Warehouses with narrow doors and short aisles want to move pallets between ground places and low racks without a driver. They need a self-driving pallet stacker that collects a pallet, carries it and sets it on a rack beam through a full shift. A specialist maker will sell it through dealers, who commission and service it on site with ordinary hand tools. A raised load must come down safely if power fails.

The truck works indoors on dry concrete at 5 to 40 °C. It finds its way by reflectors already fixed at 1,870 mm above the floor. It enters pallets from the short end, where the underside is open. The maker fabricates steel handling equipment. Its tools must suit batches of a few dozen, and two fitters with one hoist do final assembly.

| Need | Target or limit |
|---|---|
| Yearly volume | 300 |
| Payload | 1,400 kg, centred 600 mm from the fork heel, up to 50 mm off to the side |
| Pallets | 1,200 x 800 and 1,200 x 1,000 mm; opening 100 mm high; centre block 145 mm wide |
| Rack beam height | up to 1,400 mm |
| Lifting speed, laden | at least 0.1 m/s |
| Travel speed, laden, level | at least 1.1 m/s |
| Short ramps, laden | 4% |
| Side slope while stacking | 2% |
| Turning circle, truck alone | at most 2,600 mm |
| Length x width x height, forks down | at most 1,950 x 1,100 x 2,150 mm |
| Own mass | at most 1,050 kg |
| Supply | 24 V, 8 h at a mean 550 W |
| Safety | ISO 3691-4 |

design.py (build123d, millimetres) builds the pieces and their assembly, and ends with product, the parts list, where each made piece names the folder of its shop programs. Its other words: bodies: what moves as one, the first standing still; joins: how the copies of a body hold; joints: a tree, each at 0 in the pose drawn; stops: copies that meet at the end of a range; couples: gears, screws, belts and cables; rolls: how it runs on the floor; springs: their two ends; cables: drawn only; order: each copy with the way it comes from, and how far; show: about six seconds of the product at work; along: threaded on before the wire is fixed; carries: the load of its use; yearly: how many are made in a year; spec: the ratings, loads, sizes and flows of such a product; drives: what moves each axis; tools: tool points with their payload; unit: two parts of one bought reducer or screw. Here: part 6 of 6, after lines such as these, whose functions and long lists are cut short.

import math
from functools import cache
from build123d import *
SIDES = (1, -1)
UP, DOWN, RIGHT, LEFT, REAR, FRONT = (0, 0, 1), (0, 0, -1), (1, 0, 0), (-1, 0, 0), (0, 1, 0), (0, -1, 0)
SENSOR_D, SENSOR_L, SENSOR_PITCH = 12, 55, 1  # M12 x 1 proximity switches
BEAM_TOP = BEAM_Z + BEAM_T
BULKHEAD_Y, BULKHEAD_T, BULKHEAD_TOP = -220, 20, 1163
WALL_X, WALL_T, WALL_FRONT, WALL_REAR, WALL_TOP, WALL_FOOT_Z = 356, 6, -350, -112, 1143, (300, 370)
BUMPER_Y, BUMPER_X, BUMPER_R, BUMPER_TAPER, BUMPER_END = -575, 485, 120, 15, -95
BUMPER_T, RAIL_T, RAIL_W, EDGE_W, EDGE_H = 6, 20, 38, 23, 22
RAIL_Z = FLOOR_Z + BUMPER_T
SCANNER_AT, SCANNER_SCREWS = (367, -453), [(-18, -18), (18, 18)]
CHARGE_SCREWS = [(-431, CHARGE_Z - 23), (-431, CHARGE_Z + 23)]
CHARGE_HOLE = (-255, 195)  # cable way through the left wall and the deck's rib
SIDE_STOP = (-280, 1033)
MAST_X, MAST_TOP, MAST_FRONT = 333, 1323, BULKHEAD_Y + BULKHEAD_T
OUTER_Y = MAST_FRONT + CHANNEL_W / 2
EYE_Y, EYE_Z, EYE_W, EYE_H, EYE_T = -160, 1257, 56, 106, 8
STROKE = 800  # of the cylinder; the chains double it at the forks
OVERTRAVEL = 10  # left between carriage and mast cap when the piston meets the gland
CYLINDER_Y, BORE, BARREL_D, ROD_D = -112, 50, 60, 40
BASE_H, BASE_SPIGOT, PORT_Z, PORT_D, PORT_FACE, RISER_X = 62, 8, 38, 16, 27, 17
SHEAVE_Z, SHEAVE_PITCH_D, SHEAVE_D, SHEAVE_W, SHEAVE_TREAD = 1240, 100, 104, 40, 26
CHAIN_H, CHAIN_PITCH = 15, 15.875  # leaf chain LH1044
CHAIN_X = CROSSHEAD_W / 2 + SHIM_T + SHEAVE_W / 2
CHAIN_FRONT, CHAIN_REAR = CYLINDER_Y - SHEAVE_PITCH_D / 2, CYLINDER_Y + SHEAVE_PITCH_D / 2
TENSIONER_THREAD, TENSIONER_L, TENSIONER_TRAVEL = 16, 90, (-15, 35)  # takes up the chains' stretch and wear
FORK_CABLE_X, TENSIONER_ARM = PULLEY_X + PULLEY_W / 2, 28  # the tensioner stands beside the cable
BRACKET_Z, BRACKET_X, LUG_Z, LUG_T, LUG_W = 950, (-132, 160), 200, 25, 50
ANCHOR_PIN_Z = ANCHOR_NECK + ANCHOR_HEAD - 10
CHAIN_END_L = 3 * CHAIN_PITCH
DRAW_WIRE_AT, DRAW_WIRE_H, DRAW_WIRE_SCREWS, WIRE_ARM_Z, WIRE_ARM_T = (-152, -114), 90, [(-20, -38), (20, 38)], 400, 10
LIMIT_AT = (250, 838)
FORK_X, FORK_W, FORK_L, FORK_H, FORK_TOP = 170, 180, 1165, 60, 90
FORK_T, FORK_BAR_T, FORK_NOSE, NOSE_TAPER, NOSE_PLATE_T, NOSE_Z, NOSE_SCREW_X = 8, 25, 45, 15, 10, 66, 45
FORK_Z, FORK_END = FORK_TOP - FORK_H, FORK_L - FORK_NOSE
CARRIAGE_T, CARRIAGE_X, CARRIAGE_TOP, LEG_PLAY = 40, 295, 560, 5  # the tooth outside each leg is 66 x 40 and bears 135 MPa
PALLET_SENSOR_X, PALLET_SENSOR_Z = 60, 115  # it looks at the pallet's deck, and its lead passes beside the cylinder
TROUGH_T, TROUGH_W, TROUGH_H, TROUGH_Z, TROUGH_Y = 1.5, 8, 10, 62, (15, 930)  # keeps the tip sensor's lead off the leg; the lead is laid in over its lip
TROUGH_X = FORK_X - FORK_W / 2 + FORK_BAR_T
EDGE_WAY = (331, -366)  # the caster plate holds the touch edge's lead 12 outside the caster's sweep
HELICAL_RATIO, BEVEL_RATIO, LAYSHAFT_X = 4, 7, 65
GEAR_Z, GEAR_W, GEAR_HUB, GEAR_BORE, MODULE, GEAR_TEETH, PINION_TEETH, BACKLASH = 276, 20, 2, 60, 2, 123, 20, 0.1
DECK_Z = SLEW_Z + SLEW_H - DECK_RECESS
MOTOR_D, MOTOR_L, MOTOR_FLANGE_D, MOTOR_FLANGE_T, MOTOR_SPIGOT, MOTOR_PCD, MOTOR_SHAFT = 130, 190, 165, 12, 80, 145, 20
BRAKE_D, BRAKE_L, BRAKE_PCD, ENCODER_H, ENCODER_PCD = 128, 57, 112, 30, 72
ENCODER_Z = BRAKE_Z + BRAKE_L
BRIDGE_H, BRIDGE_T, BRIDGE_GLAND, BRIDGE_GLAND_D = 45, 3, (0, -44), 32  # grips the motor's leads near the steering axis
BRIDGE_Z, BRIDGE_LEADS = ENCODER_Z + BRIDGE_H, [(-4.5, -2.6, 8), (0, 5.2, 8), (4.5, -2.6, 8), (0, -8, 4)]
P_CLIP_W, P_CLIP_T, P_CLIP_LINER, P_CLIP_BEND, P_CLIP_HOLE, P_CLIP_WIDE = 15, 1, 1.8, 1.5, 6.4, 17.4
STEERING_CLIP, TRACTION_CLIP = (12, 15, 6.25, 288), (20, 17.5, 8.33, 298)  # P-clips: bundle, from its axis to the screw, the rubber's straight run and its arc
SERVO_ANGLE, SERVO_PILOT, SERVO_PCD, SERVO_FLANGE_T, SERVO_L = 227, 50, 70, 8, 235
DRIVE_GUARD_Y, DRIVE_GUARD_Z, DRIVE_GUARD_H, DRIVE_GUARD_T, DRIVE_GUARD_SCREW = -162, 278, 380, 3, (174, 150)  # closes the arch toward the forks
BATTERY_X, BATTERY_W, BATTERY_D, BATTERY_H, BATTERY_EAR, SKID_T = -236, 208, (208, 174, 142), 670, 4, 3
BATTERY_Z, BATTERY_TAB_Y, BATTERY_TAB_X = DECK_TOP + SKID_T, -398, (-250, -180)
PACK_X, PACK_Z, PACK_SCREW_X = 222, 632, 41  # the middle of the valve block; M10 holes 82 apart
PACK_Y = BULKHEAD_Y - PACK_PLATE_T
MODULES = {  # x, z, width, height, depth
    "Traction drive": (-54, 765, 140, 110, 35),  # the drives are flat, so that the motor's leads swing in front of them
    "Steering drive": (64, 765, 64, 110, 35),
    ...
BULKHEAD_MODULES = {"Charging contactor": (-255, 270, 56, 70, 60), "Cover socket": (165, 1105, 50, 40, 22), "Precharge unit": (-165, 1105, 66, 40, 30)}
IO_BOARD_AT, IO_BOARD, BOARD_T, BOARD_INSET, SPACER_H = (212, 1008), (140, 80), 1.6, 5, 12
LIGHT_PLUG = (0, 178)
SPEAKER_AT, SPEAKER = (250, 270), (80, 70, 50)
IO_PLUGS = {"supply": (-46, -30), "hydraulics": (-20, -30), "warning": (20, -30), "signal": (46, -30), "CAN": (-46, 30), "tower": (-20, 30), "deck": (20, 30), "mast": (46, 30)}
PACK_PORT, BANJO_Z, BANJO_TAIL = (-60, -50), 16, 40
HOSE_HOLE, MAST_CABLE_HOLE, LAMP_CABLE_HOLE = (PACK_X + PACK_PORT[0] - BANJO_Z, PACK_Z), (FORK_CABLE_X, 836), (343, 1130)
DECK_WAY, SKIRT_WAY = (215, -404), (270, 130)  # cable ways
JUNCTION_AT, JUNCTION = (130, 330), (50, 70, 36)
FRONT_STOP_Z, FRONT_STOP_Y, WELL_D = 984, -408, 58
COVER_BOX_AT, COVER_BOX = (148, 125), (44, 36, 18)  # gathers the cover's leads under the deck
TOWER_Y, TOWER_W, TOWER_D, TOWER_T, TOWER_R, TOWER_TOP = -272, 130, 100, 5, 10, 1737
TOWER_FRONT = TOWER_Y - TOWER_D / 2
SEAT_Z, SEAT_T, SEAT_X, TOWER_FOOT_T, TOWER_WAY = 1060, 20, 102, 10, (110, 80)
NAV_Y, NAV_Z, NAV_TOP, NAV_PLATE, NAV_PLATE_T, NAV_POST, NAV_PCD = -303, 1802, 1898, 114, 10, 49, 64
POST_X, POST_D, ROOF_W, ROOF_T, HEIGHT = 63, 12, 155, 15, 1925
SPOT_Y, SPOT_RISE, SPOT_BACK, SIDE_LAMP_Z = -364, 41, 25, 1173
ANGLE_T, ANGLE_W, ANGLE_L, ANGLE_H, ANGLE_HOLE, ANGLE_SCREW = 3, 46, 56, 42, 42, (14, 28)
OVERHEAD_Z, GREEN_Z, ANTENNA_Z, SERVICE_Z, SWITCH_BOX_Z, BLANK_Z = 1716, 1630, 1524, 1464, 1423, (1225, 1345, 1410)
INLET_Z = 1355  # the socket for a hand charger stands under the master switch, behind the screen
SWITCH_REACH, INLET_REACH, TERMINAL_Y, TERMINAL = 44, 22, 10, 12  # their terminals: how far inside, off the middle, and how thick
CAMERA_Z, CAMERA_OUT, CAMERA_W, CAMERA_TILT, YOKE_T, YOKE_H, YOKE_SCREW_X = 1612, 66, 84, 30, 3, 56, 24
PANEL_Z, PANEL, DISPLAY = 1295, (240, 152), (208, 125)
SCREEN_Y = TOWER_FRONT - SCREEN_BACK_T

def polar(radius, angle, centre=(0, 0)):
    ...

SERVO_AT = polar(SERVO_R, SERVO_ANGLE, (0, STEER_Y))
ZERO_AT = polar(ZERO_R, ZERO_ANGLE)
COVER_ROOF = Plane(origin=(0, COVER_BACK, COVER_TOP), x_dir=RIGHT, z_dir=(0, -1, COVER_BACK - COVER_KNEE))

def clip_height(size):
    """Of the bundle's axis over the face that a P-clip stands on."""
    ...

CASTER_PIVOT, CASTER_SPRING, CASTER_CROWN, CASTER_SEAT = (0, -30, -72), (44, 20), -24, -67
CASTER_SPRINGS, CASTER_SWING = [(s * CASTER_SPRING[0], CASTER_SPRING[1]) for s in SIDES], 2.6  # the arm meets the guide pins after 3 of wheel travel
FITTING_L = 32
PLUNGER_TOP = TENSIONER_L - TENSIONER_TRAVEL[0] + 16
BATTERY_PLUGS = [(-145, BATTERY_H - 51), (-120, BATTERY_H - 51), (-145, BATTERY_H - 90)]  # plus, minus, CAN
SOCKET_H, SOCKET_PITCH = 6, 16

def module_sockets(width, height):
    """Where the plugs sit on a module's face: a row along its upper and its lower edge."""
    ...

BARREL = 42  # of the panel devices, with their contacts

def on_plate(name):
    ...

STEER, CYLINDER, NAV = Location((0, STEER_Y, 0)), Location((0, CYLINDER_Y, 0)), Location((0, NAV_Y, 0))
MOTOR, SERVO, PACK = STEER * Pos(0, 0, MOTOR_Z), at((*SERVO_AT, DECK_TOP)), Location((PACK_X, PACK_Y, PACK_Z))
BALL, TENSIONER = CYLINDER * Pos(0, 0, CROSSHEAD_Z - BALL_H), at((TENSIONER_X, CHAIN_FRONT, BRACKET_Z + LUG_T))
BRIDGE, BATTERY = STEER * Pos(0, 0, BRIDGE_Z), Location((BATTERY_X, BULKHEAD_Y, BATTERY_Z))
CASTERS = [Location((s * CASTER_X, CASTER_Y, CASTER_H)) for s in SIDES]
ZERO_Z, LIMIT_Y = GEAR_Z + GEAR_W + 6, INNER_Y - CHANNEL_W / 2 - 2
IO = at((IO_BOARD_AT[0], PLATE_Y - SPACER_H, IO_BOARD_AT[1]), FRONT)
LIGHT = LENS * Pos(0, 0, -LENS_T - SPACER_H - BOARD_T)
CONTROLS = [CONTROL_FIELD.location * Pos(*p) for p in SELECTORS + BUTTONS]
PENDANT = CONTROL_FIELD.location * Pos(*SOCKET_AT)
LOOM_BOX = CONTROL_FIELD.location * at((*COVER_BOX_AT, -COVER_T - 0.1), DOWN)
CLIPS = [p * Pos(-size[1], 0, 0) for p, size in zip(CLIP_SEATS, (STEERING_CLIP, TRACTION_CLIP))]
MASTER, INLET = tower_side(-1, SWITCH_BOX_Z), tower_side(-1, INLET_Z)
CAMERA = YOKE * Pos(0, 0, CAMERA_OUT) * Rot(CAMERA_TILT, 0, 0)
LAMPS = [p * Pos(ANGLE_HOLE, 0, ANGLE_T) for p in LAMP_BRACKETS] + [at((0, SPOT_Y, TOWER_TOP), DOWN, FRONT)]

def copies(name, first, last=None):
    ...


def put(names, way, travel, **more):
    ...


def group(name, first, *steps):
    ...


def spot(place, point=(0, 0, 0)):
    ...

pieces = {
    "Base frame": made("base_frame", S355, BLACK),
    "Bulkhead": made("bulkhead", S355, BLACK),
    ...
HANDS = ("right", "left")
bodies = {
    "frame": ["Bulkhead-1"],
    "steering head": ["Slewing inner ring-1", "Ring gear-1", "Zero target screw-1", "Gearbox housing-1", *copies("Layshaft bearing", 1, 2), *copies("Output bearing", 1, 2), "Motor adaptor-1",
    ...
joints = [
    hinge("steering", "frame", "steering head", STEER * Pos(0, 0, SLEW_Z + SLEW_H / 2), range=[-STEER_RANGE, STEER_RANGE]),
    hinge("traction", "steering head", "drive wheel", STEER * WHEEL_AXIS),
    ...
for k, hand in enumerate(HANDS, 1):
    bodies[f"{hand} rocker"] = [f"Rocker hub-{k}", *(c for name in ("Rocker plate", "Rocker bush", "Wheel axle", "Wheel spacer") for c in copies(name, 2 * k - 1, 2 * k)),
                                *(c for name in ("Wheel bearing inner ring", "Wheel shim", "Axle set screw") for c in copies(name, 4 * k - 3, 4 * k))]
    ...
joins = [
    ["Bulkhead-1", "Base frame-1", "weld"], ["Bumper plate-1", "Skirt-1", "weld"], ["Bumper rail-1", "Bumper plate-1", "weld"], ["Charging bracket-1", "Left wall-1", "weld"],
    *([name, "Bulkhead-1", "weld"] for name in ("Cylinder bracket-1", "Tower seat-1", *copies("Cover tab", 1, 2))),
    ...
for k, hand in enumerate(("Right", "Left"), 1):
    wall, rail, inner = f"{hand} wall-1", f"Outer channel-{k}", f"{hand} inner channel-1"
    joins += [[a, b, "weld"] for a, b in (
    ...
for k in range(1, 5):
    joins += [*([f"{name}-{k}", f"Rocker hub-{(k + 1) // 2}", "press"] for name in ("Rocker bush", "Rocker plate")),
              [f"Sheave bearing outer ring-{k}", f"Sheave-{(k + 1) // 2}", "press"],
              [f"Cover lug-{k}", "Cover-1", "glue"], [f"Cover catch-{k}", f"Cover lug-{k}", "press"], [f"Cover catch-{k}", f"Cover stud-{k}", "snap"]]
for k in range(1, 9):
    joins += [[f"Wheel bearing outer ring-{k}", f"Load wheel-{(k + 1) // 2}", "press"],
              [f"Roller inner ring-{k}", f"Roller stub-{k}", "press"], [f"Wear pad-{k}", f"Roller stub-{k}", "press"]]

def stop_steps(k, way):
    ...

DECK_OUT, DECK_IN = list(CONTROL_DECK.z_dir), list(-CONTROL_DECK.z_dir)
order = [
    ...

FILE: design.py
    # battery, stop buttons and cover
    put("Battery-1", FRONT, 300), put(copies("Battery screw", 1, 4), FRONT, 25),
    *stop_steps(1, RIGHT), *stop_steps(2, LEFT), put(copies("Cover stud", 1, 4), FRONT, 30),
    group("cover", "Cover-1", put(copies("Cover lug", 1, 4), REAR, 50), put(copies("Cover catch", 1, 4), REAR, 25), put("Light lens-1", REAR, 30),
          put(copies("Board spacer", 7, 12), REAR, 20), put("Light board-1", REAR, 20), put(copies("Board screw", 7, 12), REAR, 25), *stop_steps(3, FRONT),
          put([*copies("Selector switch", 1, 2), "Pendant socket-1"], DECK_OUT, 60), put(["Push button-1", "Start cap-1"], DECK_OUT, 60), put(["Push button-2", "Reset cap-1"], DECK_OUT, 60),
          put([*copies("Panel nut", 4, 7), "Socket nut-1"], DECK_IN, 45), put("Cover box-1", DECK_IN, 30)),
    put("@cover", FRONT, 260), *(put(copies(name, 1, 2), COVER_ROOF.z_dir, 25) for name in ("Cover washer", "Cover screw")),
]

RED, DARK, SIGNAL, DATA, ORANGE = "red rubber", "black rubber", "grey rubber", "green rubber", "orange rubber"


def cable(d, finish, *points, radius=None):
    """Straight runs between the points, bent at a good three diameters. A body's name among them holds for the points that follow."""
    body, held = "frame", []
    for point in points:
        if isinstance(point, str):
            body = point
        else:
            held.append((body, Vector(*point)))
    ways = [(b - a).normalized() for (_, a), (_, b) in zip(held, held[1:])]
    through = [(*held[0], ways[0])]
    for (body, corner), before, after in zip(held[1:], ways, ways[1:]):
        back = (radius or 3.2 * d) * math.tan(math.radians(before.get_angle(after)) / 2)
        through += [(body, corner - before * back, before), (body, corner + after * back, after)] if back > 0.1 else [(body, corner, before)]
    through.append((*held[-1], ways[-1]))
    return {"d": d, "finish": finish, "through": [[body, [round(v, 1) for v in point], [round(v, 3) for v in way]] for body, point, way in through]}


def joined(*lengths):
    """One cable from several lengths; between two of them it bends freely."""
    return {**lengths[0], "through": [point for length in lengths for point in length["through"]]}


def in_bundle(offset, *corners):
    """The corners of a lead that keeps its place in a bundle. offset is square to the first run."""
    offset, corners = Vector(*offset), [Vector(*corner) for corner in corners]
    ways = [(b - a).normalized() for a, b in zip(corners, corners[1:])]
    points = [corners[0] + offset]
    for corner, before, after in zip(corners[1:], ways, [*ways[1:], ways[-1]]):
        mitre = offset - before * (offset.dot(after) / (1 + before.dot(after)))
        points.append(corner + mitre)
        offset = mitre - after * mitre.dot(after)
    return points


def over_sheave(d, finish, x, start, end):
    """Up from the frame, over the top of the inner mast and down to the carriage."""
    top = [["inner mast", [x, *polar(SHEAVE_PITCH_D / 2, a, (CYLINDER_Y, SHEAVE_Z))], [0, *polar(1, a - 90)]] for a in range(180, -1, -45)]
    return {"d": d, "finish": finish, "through": [*cable(d, finish, *start)["through"], *top, *cable(d, finish, "carriage", *end)["through"]]}


def plug(name, k=0):
    """Socket k of a module, or a plug of the IO board."""
    if name in IO_PLUGS:
        return spot(IO, (IO_PLUGS[name][0] + 4 * k, IO_PLUGS[name][1], BOARD_T + 8))
    width, height, depth = {**MODULES, **BULKHEAD_MODULES}[name][2:]
    return spot(on_plate(name), (*module_sockets(width, height)[k], depth + SOCKET_H))


def out(end, lane):
    """From a plug forward to the plane y = -lane, in which the cable crosses."""
    return [end, (end[0], -lane, end[2])]


def patch(d, finish, start, end, lane):
    return cable(d, finish, *out(start, lane), *out(end, lane)[::-1])


def from_above(d, finish, start, lane, *points):
    """From a plug across its lane to above the first point, and on through the points."""
    return cable(d, finish, *out(start, lane), (points[0][0], -lane, points[0][2] + 90), *points)


def up_the_tower(d, finish, start, lane, x, y, *points):
    under = SEAT_Z - 14
    return cable(d, finish, *out(start, lane), (x, -lane, under), (x, y, under), (x, y, points[0][2] - 70), *points)


def to_tower_wall(d, start, lane, x, reach, z):
    return cable(d, SIGNAL, *out(start, lane), (x, -lane, SEAT_Z - 14), (x, TOWER_Y, SEAT_Z - 14), (x, TOWER_Y, z), (math.copysign(reach, x), TOWER_Y, z))


def below_deck(d, finish, start, lane, x, *points):
    return from_above(d, finish, start, lane, (x, DECK_WAY[1], 680), (x, DECK_WAY[1], DECK_Z - 25), *points)


def left_of_drive(d, finish, start, lane, row, way, *points):
    """Down between battery and drive, round the deck through the arch, and out through the left rib. row: its place in the bundle; way: its place in the grommet."""
    x, y, z = BATTERY_X + BATTERY_W / 2 + 9, CHARGE_HOLE[0] + way[0], CHARGE_HOLE[1] + way[1]
    front, rear = BULKHEAD_Y - 16 - row, DRIVE_GUARD_Y - 14 - row
    return cable(d, finish, *out(start, lane), (x, -lane, 690), (x, front, 620), (x, front, 455 - row), (x, rear, 405 - row), (x, rear, 250), (x + 6, y, z), *((p[0], y, z) if len(p) == 1 else p for p in points))


def to_steering_head(d, finish, lead_in, place, *points):
    """Through the left clip, and in a free loop of 350 up, over and down to the gland. Full lock takes 65 of it. place: where it lies in the gland."""
    (x, y, z), gland = spot(CLIPS[1], (0, 0, clip_height(TRACTION_CLIP))), spot(BRIDGE, BRIDGE_GLAND + (0,))[:2]
    held, over, rise, low, clip = in_bundle((*place, 0), (*gland, LOOP_HELD), (*gland, LOOP_TOP), (x, LOOP_FRONT, LOOP_TOP), (x, LOOP_FRONT, z), (x, y + P_CLIP_W / 2, z))
    return joined(cable(d, finish, *lead_in), cable(d, finish, clip, low, rise, (rise + over) / 2, radius=LOOP_R), cable(d, finish, "steering head", held, held - Vector(0, 0, 5), *points))


def to_steering_motor(d, finish, start, place, end):
    """Through the right clip, and across in front of the gland's sweep."""
    x, y, z = spot(CLIPS[0], (0, 0, clip_height(STEERING_CLIP)))
    run = in_bundle((place[0], 0, place[1]), (x, y + P_CLIP_W / 2, z), (x, SERVO_AT[1], z), (SERVO_AT[0] + 60, SERVO_AT[1], end[2] + 50))
    lane = (start[1] + run[0].Y) / 2
    step = [(start[0], lane, start[2]), (run[0].X, lane, run[0].Z), run[0] + Vector(0, 0.5, 0)] if start[0] > x + 10 else [(start[0], start[1] - 3, start[2])]
    return joined(cable(d, finish, start, *step), cable(d, finish, *run, (*end[:2], end[2] + 40), end, radius=LOOP_R * 0.6))


def in_gland(k, z):
    return spot(BRIDGE * Pos(*BRIDGE_GLAND), (*BRIDGE_LEADS[k][:2], z))


def to_terminal(d, finish, start, lane, box, reach, side):
    """Under the tower's seat, and straight up into a terminal of the master switch or the charging socket."""
    end = spot(box, (-TERMINAL / 2, side * TERMINAL_Y, -reach))
    return cable(d, finish, *out(start, lane), (end[0], -lane, SEAT_Z - 10), (*end[:2], SEAT_Z - 10), end)


def to_precharge(d, finish, k, lane, end):
    """Down between battery and modules."""
    start, x = plug(PRECHARGE, k), BATTERY_X + BATTERY_W / 2 + 10
    return cable(d, finish, *out(start, lane), (x, -lane, SEAT_Z - 15), (x, -lane, end[2] + 30), *out(end, lane)[::-1])


def in_cover(d, k, *points):
    """A lead on the cover, which ends in the cover's box."""
    x, y = 12 * (k % 4) - 18, 20 * (k // 4) - 10
    return cable(d, SIGNAL, *points, *(spot(LOOM_BOX, (x, y, COVER_BOX[2] + z)) for z in (34, 0)))


def to_scanner(side):
    """Over the caster plate's edge and out through the skirt."""
    x, z = SKIRT_WAY
    return [(side * (x - 8), -380, z + 60), (side * (x - 8), -385, z), (side * (x + 8), SCANNER_AT[1], z), (side * (SCANNER_AT[0] - 47), SCANNER_AT[1], z)]


def along_fork(side, x):
    y, gap, low = -CARRIAGE_T - 5, side * (TROUGH_X + 3.5), NOSE_Z
    return cable(4, SIGNAL, "carriage", (x, y, JUNCTION_LOW), (x, y, PALLET_SENSOR_Z + 28), (gap, y, PALLET_SENSOR_Z + (28 if side < 0 else 0)), (gap, y, low), (gap, TROUGH_Y[1] + 30, low),
                 (side * FORK_X, FORK_END - 70, NOSE_Z), (side * FORK_X, FORK_END, NOSE_Z))


JUNCTION_LOW, JUNCTION_TOP = (JUNCTION_AT[1] + s * JUNCTION[1] / 2 for s in (-1, 1))
POLES = [(BATTERY_X + BATTERY_W / 2 + 10, BULKHEAD_Y + y, BATTERY_Z + z) for y, z in BATTERY_PLUGS]
CONNECTOR, FUSE, CONTACTOR, CHARGING, CONVERTER, TRACTION, STEERING, SAFETY, NETWORK, COMPUTER = (
    "Battery connector", "Fuse block", "Main contactor", "Charging contactor", "DC converter", "Traction drive", "Steering drive", "Safety controller", "Network switch", "Navigation computer")
MOTION, COVER_SOCKET, PRECHARGE = "Motion monitor", "Cover socket", "Precharge unit"
TOWER_WALL, BEHIND, OVER_BATTERY, CHARGER_BACK = TOWER_W / 2, MAST_FRONT + 18, 1075, CHARGE_SCREWS[0][0] + 45
LOOP_FRONT, LOOP_TOP, LOOP_HELD, LOOP_R = -392, 815, 745, 40  # no fixed lead crosses the room in which the loop swings
UNDER_DRIVES = (-246, 700)

# Supply rails
#   24 V power: the battery, 200 Ah, with its own cut-out, through the 350 A connector with the 200 A main fuse, the master switch on the tower and the main contactor, all on 35 mm2. Then a fuse each:
#     100 A and 16 mm2 to the traction drive (160 A for seconds), 40 A and 6 mm2 to the steering drive, 150 A and 25 mm2 to the pump (135 A with the load).
#     The truck only creeps while it lifts, so the sum is 215 A for the 14 seconds of a lift, and 235 A at most.
#   Master switch: a push on its red knob cuts every branch, without tools and past a welded contactor; the brake and the valves then close by their springs.
#   Precharge: from a 5 A fuse ahead of the main contactor, through relay and 10 ohm, to its load side. The three controllers' 15 mF take 2.6 A at most and are full in 0.7 s.
#     The safety controller closes the relay, and the contactor only when the drives report their links within 1 V of the battery; if they don't after 2 s, it opens the relay again.
#   Charging: 100 A on 25 mm2 from the contacts, through the charging contactor and the 125 A fuse. The contacts are dead until the computer asks, the truck stands
#     and the dock sensor in the charging block answers: then the safety controller closes the contactor.
#   Hand charging: the socket on the tower lies on the same fuse, on the battery's side of the charging contactor, so it needs no logic. The cut-out of a flat battery
#     bars discharge only, and closes again as charge flows. A plug in the socket opens the pilot contacts, and the safety controller then keeps the torque off.
#   Neither pole is joined to the chassis; the two straps lead static to the floor.
#   24 V logic: the DC converter, 12 A, on the 20 A fuse, which lies ahead of the main contactor as the charging fuse does. It feeds computer, safety controller, network switch, IO board (4 A)
#     and the logic of both drives and the pump's controller (1 A), which so stay awake through every stop.
#     The power selector closes the converter's remote input. Off, this rail is dead and both contactors are open.
#   48 V on the Ethernet leads: the network switch feeds navigation scanner (8 W), touch panel (8 W) and camera (4 W).
# Motors, brake and encoders
#   Traction motor: traction drive, three leads of 16 mm2. Its encoder: a cable each to the drive and the motion monitor.
#   Its brake (1.3 A): only the drive's safe brake output, which is dead whenever the safety controller takes the torque off. No switch overrides it:
#     a stranded truck is driven on the pendant, or chocked and freed by the brake's release screws.
#   Steering motor and zero switch: steering drive. Its encoder: a cable each to the drive and the motion monitor. Draw-wire encoder: motion monitor.
#   Pump motor: its speed controller, enabled by the IO board's plug "hydraulics", which also sets the proportional lowering valve's current. Both are fed through the safety controller.
#   Holding valve: motion monitor, which opens it only when the computer asks to lower, and shuts it if the forks move otherwise than asked.
#     Without power, the hand valve on the pack's front lets the load down; the cover comes off from the front.
#   Battery, drives, pump controller, motion monitor, pendant and IO board: the computer's CAN bus.
# Stop circuit: the safety controller, on two channels each, with the two classes of stop of ISO 3691-4. It talks to the computer by Ethernet.
#   Protective stop: both safety scanners and both fork tips. Pump and valves are cut at once, and the traction drive slows down. At standstill, or as soon as the speed leaves that ramp,
#     the torque goes off both drives, which lets the brake close. The main contactor stays closed. Two seconds after the field is clear the truck warns and drives on by itself.
#   Emergency stop: three stop buttons, the pendant's stop, the touch edge on its monitored loop, and a fault of the safety controller. It stops in the same way, then drops the main contactor,
#     and stays latched until the reset button is pressed; the precharge then runs again.
#   Its other inputs: dock sensor, the charging socket's pilot, the manual selector and the pendant's enabling switch.
#   Its motion monitor reads speed, direction, steering angle, fork height and both fork tips. By these it picks the scanners' fields, holds curves to 0.5 m/s2 sideways, and allows no more than 0.3 m/s
#     forks first, where the scanners do not see, with the forks above 300, while lifting, and on the pendant. On a ramp the computer keeps the forks under 300.
# Sensors and signals
#   Navigation scanner, camera, touch panel, service socket and safety controller: network switch. Antennas: computer.
#   IO board, for the computer only: overhead sensors and the charging socket's second pilot ("tower"), selectors, buttons and pendant ("deck"), top limit, pallet sensor and fork tips ("mast"),
#   warning lamps and speaker ("warning"), light bar and signal lamps ("signal"). No two of its plugs have the same series and number of poles. There is no fan.
#   All leads on the cover end in its box, whose one lead hangs in a loop and reaches the cover socket with the cover drawn 300 forward.
cables = [
    # leaf chains, hose and draw wire
    *(over_sheave(CHAIN_H, "blackened steel", s * CHAIN_X,
                  [(s * CHAIN_X, CHAIN_FRONT, BRACKET_Z + LUG_T + ANCHOR_PIN_Z + CHAIN_END_L + z) for z in (0, 20)],
                  [(s * CHAIN_X, CHAIN_REAR, LUG_Z + LUG_T + ANCHOR_PIN_Z + CHAIN_END_L + z) for z in (20, 0)]) for s in SIDES),
    cable(13, DARK, (HOSE_HOLE[0], PACK_Y + PACK_PORT[1] + BANJO_TAIL, PACK_Z), (HOSE_HOLE[0], DRIVE_GUARD_Y + 14, PACK_Z), (HOSE_HOLE[0], DRIVE_GUARD_Y + 14, 330),
          (HOSE_HOLE[0], CYLINDER_Y, BEAM_TOP + PORT_Z), (PORT_FACE + FITTING_L, CYLINDER_Y, BEAM_TOP + PORT_Z)),
    cable(1, "steel", (*DRAW_WIRE_AT, BEAM_TOP + DRAW_WIRE_H), "carriage", (*DRAW_WIRE_AT, WIRE_ARM_Z - 14)),
    # power
    *(cable(11, finish, pole, *out(plug(CONNECTOR, k), -pole[1])[::-1]) for finish, pole, k in ((RED, POLES[0], 8), (DARK, POLES[1], 7))),
    to_terminal(11, RED, plug(CONNECTOR, 1), 352, MASTER, SWITCH_REACH, 1), to_terminal(11, RED, plug(FUSE, 3), 352, MASTER, SWITCH_REACH, -1),
    patch(11, RED, plug(FUSE, 2), plug(CONTACTOR, 0), 330),
    patch(11, RED, plug(CONTACTOR, 3), plug(FUSE, 5), 330),
    to_precharge(4, RED, 7, 310, plug(FUSE, 1)), to_precharge(4, RED, 6, 316, plug(CONTACTOR, 3)),
    patch(8, RED, plug(FUSE, 4), plug(TRACTION, 0), 320),
    patch(8, DARK, plug(CONNECTOR, 6), plug(TRACTION, 2), 322),
    patch(5, RED, plug(FUSE, 7), plug(STEERING, 0), 300),
    patch(5, DARK, plug(TRACTION, 6), plug(STEERING, 1), 290),
    patch(4, RED, plug(FUSE, 1), plug(CONVERTER, 6), 292),
    patch(4, DARK, plug(CONNECTOR, 4), plug(CONVERTER, 0), 325),
    *(cable(10, finish, *out(start, lane), (PACK_X - 60, -lane, PACK_Z + 215), spot(PACK, (84, y, 215)), spot(PACK, (84, y, 124)))
      for finish, start, lane, y in ((RED, plug(FUSE, 6), 360, -84), (DARK, plug(CONNECTOR, 3), 345, -60))),
    left_of_drive(10, RED, plug(FUSE, 0), 345, 32, (-5.5, -4), (-222,), (-222, -325, CHARGE_HOLE[1] - 4), *out(plug(CHARGING, 2), 325)[::-1]),
    cable(10, RED, *out(plug(CHARGING, 0), 325), (-315, -325, CHARGE_HOLE[1] - 4), *((x, CHARGE_HOLE[0] - 5.5, CHARGE_HOLE[1] - 4) for x in (-315, CHARGER_BACK))),
    left_of_drive(10, DARK, plug(CONNECTOR, 5), 310, 21, (5.5, -4), (CHARGER_BACK,)),
    to_terminal(10, RED, plug(FUSE, 0), 340, INLET, INLET_REACH, 1), to_terminal(10, DARK, plug(CONNECTOR, 0), 364, INLET, INLET_REACH, -1),
    # logic supply, CAN and Ethernet
    patch(6, SIGNAL, plug(CONVERTER, 5), plug("supply"), 320),
    patch(5, SIGNAL, plug(CONVERTER, 11), plug(COMPUTER, 11), 310),
    patch(5, SIGNAL, plug(CONVERTER, 2), plug(SAFETY, 9), 330),
    patch(5, SIGNAL, plug(CONVERTER, 4), plug(NETWORK, 3), 290),
    patch(4, SIGNAL, plug(CONVERTER, 7), plug(TRACTION, 7), 292), patch(4, SIGNAL, plug(CONVERTER, 9), plug(STEERING, 1), 292),
    cable(4, SIGNAL, *out(plug(CONVERTER, 10), 378), (PACK_X - 40, -378, PACK_Z + 215), *(spot(PACK, (96, y, 92)) for y in (-148, -110))),
    patch(4, SIGNAL, plug(COMPUTER, 2), plug("CAN"), 310),
    patch(4, SIGNAL, plug(COMPUTER, 10), plug(STEERING, 2), 310),
    patch(4, SIGNAL, plug(STEERING, 1), plug(TRACTION, 7), 298),
    patch(4, SIGNAL, plug(STEERING, 2), plug(MOTION, 0), 312),
    from_above(4, SIGNAL, plug(COMPUTER, 19), 372, spot(PACK, (96, -130, 70)), spot(PACK, (96, -110, 70))),
    cable(4, SIGNAL, POLES[2], (plug(TRACTION, 0)[0], *POLES[2][1:]), (plug(TRACTION, 1)[0], -300, 850), *out(plug(TRACTION, 1), 300)[::-1]),
    cable(5, SIGNAL, *out(plug(MOTION, 1), 320), (FORK_CABLE_X + 7, -320, MAST_CABLE_HOLE[1] - 5), (FORK_CABLE_X + 7, BEHIND, MAST_CABLE_HOLE[1] - 5), (DRAW_WIRE_AT[0], BEHIND, 600),
          (DRAW_WIRE_AT[0], DRIVE_GUARD_Y + 5, 520), (DRAW_WIRE_AT[0], DRIVE_GUARD_Y + 5, BEAM_TOP + 35), (DRAW_WIRE_AT[0], DRAW_WIRE_AT[1] - 28, BEAM_TOP + 35)),
    patch(5, DATA, plug(COMPUTER, 0), plug(NETWORK, 4), 310),
    patch(5, DATA, plug(SAFETY, 4), plug(NETWORK, 3), 335),
    # traction and steering
    *(to_steering_head(8, ORANGE, out(plug(TRACTION, 8 + k), 272), BRIDGE_LEADS[k][:2], in_gland(k, -24), *(spot(MOTOR, (x, -MOTOR_D / 2 - 13, MOTOR_L + z)) for z in (58, -7))) for k, x in enumerate((-18, 0, 18))),
    to_steering_head(4, SIGNAL, out(plug(TRACTION, 11), 272), BRIDGE_LEADS[3][:2], in_gland(3, -22), *(spot(STEER, (-30, -40, ENCODER_Z + z)) for z in (18, 0))),
    *(to_steering_head(5, DATA, lead_in, (s * 6.6, 3.9), *(spot(STEER, (s * 2.6, y, ENCODER_Z + ENCODER_H + z)) for y, z in ((BRIDGE_GLAND[1] + 4, 82), (0, 42), (0, 10))))
      for s, lead_in in zip(SIDES, (out(plug(TRACTION, 11), 272), [*out(plug(MOTION, 4), 320), (MODULES[MOTION][0], -320, UNDER_DRIVES[1]), *((x, *UNDER_DRIVES) for x in (MODULES[MOTION][0], -90)), (-90, -280, UNDER_DRIVES[1])]))),
    *(to_steering_motor(d, finish, start, place, spot(SERVO, (x, y, SERVO_L + 10))) for d, finish, start, place, x, y in (
        (7, ORANGE, plug(STEERING, 5), (-2.4, 0), 0, 12), (5, DATA, plug(STEERING, 5), (3, 2.5), -2.6, -12), (5, DATA, plug(MOTION, 3), (3, -2.5), 2.6, -12))),
    cable(4, SIGNAL, *out(plug(STEERING, 5), 286), (78, -286, 685), (80, -240, 650), (88, -240, 450), *(spot(STEER, (*ZERO_AT, ZERO_Z + SENSOR_L + z)) for z in (40, 0))),
    # stop circuit
    cable(5, SIGNAL, *out(plug(SAFETY, 4), 372), (290, -372, SIDE_STOP[1]), (296, *SIDE_STOP), (WALL_X + WALL_T - BARREL, *SIDE_STOP)),
    cable(5, SIGNAL, *out(plug(SAFETY, 0), 335), (-116, -335, SIDE_STOP[1]), *((x, SIDE_STOP[0], OVER_BATTERY) for x in (-116, -300)), (-300, *SIDE_STOP), (BARREL - WALL_X - WALL_T, *SIDE_STOP)),
    below_deck(6, DATA, plug(SAFETY, 8), 378, DECK_WAY[0] + 12, *to_scanner(1)),
    left_of_drive(6, DATA, plug(SAFETY, 5), 355, 12, (0, 7), (-206,), (-206, -360, CHARGE_HOLE[1]), *to_scanner(-1)),
    below_deck(4, DARK, plug(SAFETY, 9), 372, DECK_WAY[0], (DECK_WAY[0], DECK_WAY[1] + 10, 205), *((*EDGE_WAY, z) for z in (205, RAIL_Z + RAIL_T + 3)), (435, EDGE_WAY[1], RAIL_Z + RAIL_T + 3)),
    patch(4, SIGNAL, plug(SAFETY, 5), plug(CONTACTOR, 2), 345),
    left_of_drive(4, SIGNAL, plug(SAFETY, 1), 362, 6, (-8, 6), (-213,), (-213, -305, CHARGE_HOLE[1] + 6), *out(plug(CHARGING, 4), 305)[::-1]),
    left_of_drive(4, SIGNAL, plug(SAFETY, 2), 350, 1, (8, 6), (CHARGER_BACK,)),
    *(cable(4, SIGNAL, *out(plug(SAFETY, k), lane), (end[0], -lane, 895), (end[0], -296, 845), *out(end, 296)[::-1]) for k, lane, end in ((6, 330, plug(TRACTION, 5)), (8, 340, plug(STEERING, 1)))),
    cable(4, SIGNAL, *out(plug(PRECHARGE, 5), 320), (-122, -320, SEAT_Z - 15), (-100, -335, 1005), *out(plug(SAFETY, 0), 335)[::-1]),
    patch(4, SIGNAL, plug(SAFETY, 3), plug("supply", 1), 330),
    patch(6, SIGNAL, plug(SAFETY, 7), plug(MOTION, 2), 336),
    # pump, valves and mast
    from_above(5, SIGNAL, plug("hydraulics", -1), 362, spot(PACK, (76, -132, 80)), spot(PACK, (76, -110, 80))),
    from_above(5, SIGNAL, plug("hydraulics", 1), 370, spot(PACK, (88, -140, 0)), spot(PACK, (88, -112, 0))),
    cable(5, SIGNAL, *out(plug(MOTION, 5), 370), *(spot(PACK, p) for p in ((-30, -140, 36), (95, -140, 36), (95, -50, 36), (95, -50, 15)))),
    patch(4, SIGNAL, plug("mast", 1), (LIMIT_AT[0], LIMIT_Y - SENSOR_L, LIMIT_AT[1]), 310),
    patch(4, SIGNAL, plug("mast", -1), plug(MOTION, 2), 326),
    over_sheave(6, DARK, FORK_CABLE_X, [*out(plug(MOTION, 0), 328), *((FORK_CABLE_X - 4, y, MAST_CABLE_HOLE[1] + 4) for y in (-328, CHAIN_FRONT - 14)),  # its slack hangs under the tensioner
                                        *((FORK_CABLE_X + 52, CHAIN_FRONT - 14, MAST_CABLE_HOLE[1] + z) for z in (4, -90)), (FORK_CABLE_X, CHAIN_FRONT, MAST_CABLE_HOLE[1] - 90),
                                        spot(TENSIONER, (-TENSIONER_ARM, 0, -30)), "tensioner plunger", spot(TENSIONER, (-TENSIONER_ARM, 0, PLUNGER_TOP))],
                [(FORK_CABLE_X, CHAIN_REAR, JUNCTION_TOP + z) for z in (20, 0)]),
    along_fork(1, JUNCTION_AT[0] + 16), along_fork(-1, JUNCTION_AT[0] - 16),
    cable(3, SIGNAL, "carriage", (JUNCTION_AT[0], CHAIN_REAR, JUNCTION_LOW), (JUNCTION_AT[0], CHAIN_REAR, PALLET_SENSOR_Z + 25),
          *((PALLET_SENSOR_X, -1 - SENSOR_L - y, PALLET_SENSOR_Z) for y in (20, 0))),
    # the cover's leads, its loom, and on from the cover socket
    *(in_cover(4, k, spot(place, (0, 0, -length)), spot(place, (0, 0, -BARREL - 16))) for k, place, length in ((4, PENDANT, 20), *zip((2, 3, 6, 7), CONTROLS, [BARREL] * 4))),
    in_cover(5, 0, *((0, FRONT_STOP_Y + BARREL + y, FRONT_STOP_Z) for y in (0, 20)), (115, -346, SEAT_Z - 10)),
    in_cover(4, 1, *(spot(LIGHT, (*LIGHT_PLUG, z)) for z in (-7, -24)), (50, -398, FRONT_STOP_Z + 20), (122, -350, SEAT_Z - 10)),
    cable(10, DARK, *(spot(LOOM_BOX, (-6, 10, COVER_BOX[2] + z)) for z in (0, 52)), *((x, -392, z) for x, z in ((70, 1025), (70, 865), (140, 865), (140, 1025))), *out(plug(COVER_SOCKET, 4), 285)[::-1]),
    *(patch(d, SIGNAL, plug(COVER_SOCKET, k), end, lane) for d, k, end, lane in (
        (4, 5, plug("deck"), 266), (4, 2, plug("signal", -1), 262))),
    *(cable(d, SIGNAL, *out(plug(COVER_SOCKET, k), 268), (x, -268, SEAT_Z - 14), (x, -lane, SEAT_Z - 14), *out(end, lane)[::-1]) for d, k, x, end, lane in (
        (7, 3, 135, plug(SAFETY, 3), 340), (4, 0, 128, plug(CONVERTER, 3), 322), (4, 1, 143, plug(COMPUTER, 4), 312))),
    # lamps and speaker
    below_deck(4, SIGNAL, plug("warning", 2), 378, DECK_WAY[0] - 12, (196, DECK_WAY[1] + 30, SPEAKER_AT[1]), (196, BULKHEAD_Y - 30, SPEAKER_AT[1]), (SPEAKER_AT[0] - SPEAKER[0] / 2, BULKHEAD_Y - 30, SPEAKER_AT[1])),
    *(cable(4, SIGNAL, *out(plug("warning", k), lane), *across, (s * 310, BULKHEAD_Y - 16, LAMP_CABLE_HOLE[1] + 5), *((s * LAMP_CABLE_HOLE[0], y, LAMP_CABLE_HOLE[1]) for y in (BULKHEAD_Y - 16, EYE_Y - 20)),
            (s * LAMP_CABLE_HOLE[0], EYE_Y, WALL_TOP + 5), (s * (MAST_X + ANGLE_HOLE), OUTER_Y, WALL_TOP + 5), spot(lamp, (0, 0, -14)))
      for s, k, lane, lamp, across in zip(SIDES, (1, -2), (270, 328), LAMPS, ([(300, -262, SEAT_Z)], [(0, -328, SEAT_Z - 12), (-122, -328, SEAT_Z - 12), (-215, -328, SEAT_Z + 15)]))),
    # tower
    to_tower_wall(4, plug(NETWORK, 2), 335, 30, TOWER_WALL - 20, SERVICE_Z),
    *(to_tower_wall(4, start, lane, x, TOWER_WALL - INLET_REACH + TERMINAL, INLET_Z + z) for start, lane, x, z in ((plug("tower", -1), 365, -33, 4), (plug(SAFETY, 1), 338, -38, -4))),
    *(to_tower_wall(4, start, lane, s * x, reach, z) for x, reach, z, starts, lanes in (
        (23, TOWER_WALL - 12, ANTENNA_Z, (plug(COMPUTER, 3), plug(COMPUTER, 1)), (340, 350)),
        (16, TOWER_WALL - 14, GREEN_Z, (plug("signal"), plug("signal", 1)), (345, 355)),
        (9, TOWER_WALL + ANGLE_HOLE - 19, OVERHEAD_Z - ANGLE_SCREW[1], (plug("tower"), plug("tower", 1)), (350, 360))) for s, start, lane in zip(SIDES, starts, lanes)),
    up_the_tower(5, DATA, plug(NETWORK, 1), 330, 37, TOWER_Y - 20, (0, TOWER_Y - 20, PANEL_Z), (0, SCREEN_Y, PANEL_Z)),
    up_the_tower(5, DATA, plug(NETWORK, 0), 340, 10, TOWER_Y - 20, (0, TOWER_Y - 20, CAMERA_Z), (0, TOWER_FRONT - 30, CAMERA_Z), spot(CAMERA, (0, 0, -15))),
    up_the_tower(4, SIGNAL, plug("warning", -1), 355, 3, TOWER_Y - 10, (0, TOWER_Y - 10, TOWER_TOP - SPOT_RISE), (0, SPOT_Y + SPOT_BACK, TOWER_TOP - SPOT_RISE)),
    up_the_tower(5, DATA, plug(NETWORK, 5), 360, -3, TOWER_Y + 12, (0, TOWER_Y, TOWER_TOP + 10), (0, NAV_Y, NAV_Z - 27), (0, NAV_Y, NAV_Z - 14)),
]

product = {
    "name": "Autonomous forklift mobile robot (stacker)",
    "yearly": 300,
    "pieces": pieces,
    "bodies": bodies,
    "joins": joins,
    "joints": joints,
    "stops": [
        {"joint": "mast lift", "at": 0, "between": ["Piston-1", "Cylinder base-1"]},
        {"joint": "mast lift", "at": STROKE, "between": ["Piston-1", "Cylinder gland-1"]},
        {"joint": "fork lift", "at": 0, "between": ["Carriage cheek-1", "Mast foot-1"]},
        {"joint": "fork lift", "at": STROKE + OVERTRAVEL, "between": ["Carriage cheek-1", "Mast cap-1"]},
        *({"joint": "cable tensioner", "at": end, "between": ["Tensioner plunger-1", "Cable tensioner-1"]} for end in TENSIONER_TRAVEL),
        *({"joint": f"{hand} caster arm", "at": CASTER_SWING, "between": [f"Caster arm-{k}", f"Caster fork-{k}"]} for k, hand in enumerate(HANDS, 1)),
    ],
    "couples": [
        {"follows": "fork lift", "drive": "mast lift", "ratio": 1, "cable": True},
        {"follows": "steering pinion", "drive": "steering", "ratio": -GEAR_TEETH / PINION_TEETH, "between": ["Steering pinion-1", "Ring gear-1"]},
        {"follows": "layshaft", "drive": "traction", "ratio": BEVEL_RATIO, "between": ["Gearbox layshaft-1", "Gearbox output shaft-1"], "unit": True},
        {"follows": "motor rotor", "drive": "layshaft", "ratio": -HELICAL_RATIO, "between": ["Gearbox input pinion-1", "Gearbox layshaft-1"], "unit": True},
    ],
    # The casters' springs give 31,000 N m/rad against the empty truck's m g h of 4,200: at 0.85 m/s2 sideways it leans 0.2 degrees. With 1,400 kg at full height it stands
    # a side slope of 8.4%, and 4.9% with the load 100 off centre; at its 0.3 m/s a full turn asks 1.8%. The laden drive wheel keeps 3,750 N, and 2,950 in a dip of 2
    "drives": [
        # 5 and 13 N m at 3000 rpm through 28:1, less a tenth: 1.3 m/s. A slope of 5% with the load takes 166 N m, and is for short ramps only
        # The brake gives 2,680 N at the tyre: 2.6 m/s2 empty, under the 3.8 that would lift the load wheels, and 12% of the laden weight.
        # Forks first the tyre bears 1,550 N, which stops the laden truck from its 0.3 m/s in 65 mm
        {"joint": "traction", "by": ["Traction stator-1", "Traction rotor-1"], "rated": 125, "peak": 325, "speed": 643, "brake": True},
        # 400 W at 3000 rpm through 35:1 and the 123:20 gears
        {"joint": "steering", "by": ["Steering gear motor-1", "Steering output shaft-1"], "rated": 230, "peak": 460, "speed": 84},
        # 2.2 kW at 2800 rpm on the 2.5 ml pump gives 170 bar on the 50 bore; the relief valve opens at 200. The forks rise twice as far and as fast: 1600 at 115 mm/s.
        # The cylinder only pushes, and the forks come down by their weight. The "brake" is the pack's check valve and its two closed valves
        {"joint": "mast lift", "by": ["Cylinder barrel-1", "Piston rod-1"], "rated": 33300, "peak": 39000, "speed": 57.5, "brake": True},
    ],
    "springs": [{"copy": f"Caster spring-{2 * k + n + 1}", "from": [f"{hand} caster", spot(CASTERS[k], (*p, CASTER_CROWN))], "to": [f"{hand} caster arm", spot(CASTERS[k], (*p, CASTER_SEAT))]}
                for k, hand in enumerate(HANDS) for n, p in enumerate(CASTER_SPRINGS)],
    "tools": [{"on": "Fork top-1", "at": [0, 600, FORK_TOP], "payload_kg": 1400}],
    "rolls": {"along": FRONT, "driven_by": "traction",
              "wheels": [["traction", "Drive tyre-1"], *([f"load wheel {k}", f"Load wheel tyre-{k}"] for k in range(1, 5)), *([f"{hand} caster wheel", f"Caster wheel-{k}"] for k, hand in enumerate(HANDS, 1))]},
    "carries": [{"on": copies("Fork top", 1, 2), "newtons": 13700}],
    "cables": cables,
    "order": order,
    "show": [
        {"move": {"traction": -300}, "seconds": 1.2},
        {"move": {"mast lift": STROKE}, "seconds": 2},
        {"move": {"traction": 0}, "seconds": 1},
        {"move": {"mast lift": 0}, "seconds": 1.5},
        {"move": {"steering": 90}, "seconds": 0.6},
        {"move": {"steering": 0}, "seconds": 0.6},
    ],
    "spec": {"size": [2 * BUMPER_X, FORK_L - BUMPER_Y, HEIGHT], "grams": 920000, "volts": 24, "watts": 550, "run_hours": 8,
             "loads": [{"in": "Cylinder barrel-1", "bar": 200}]},
}
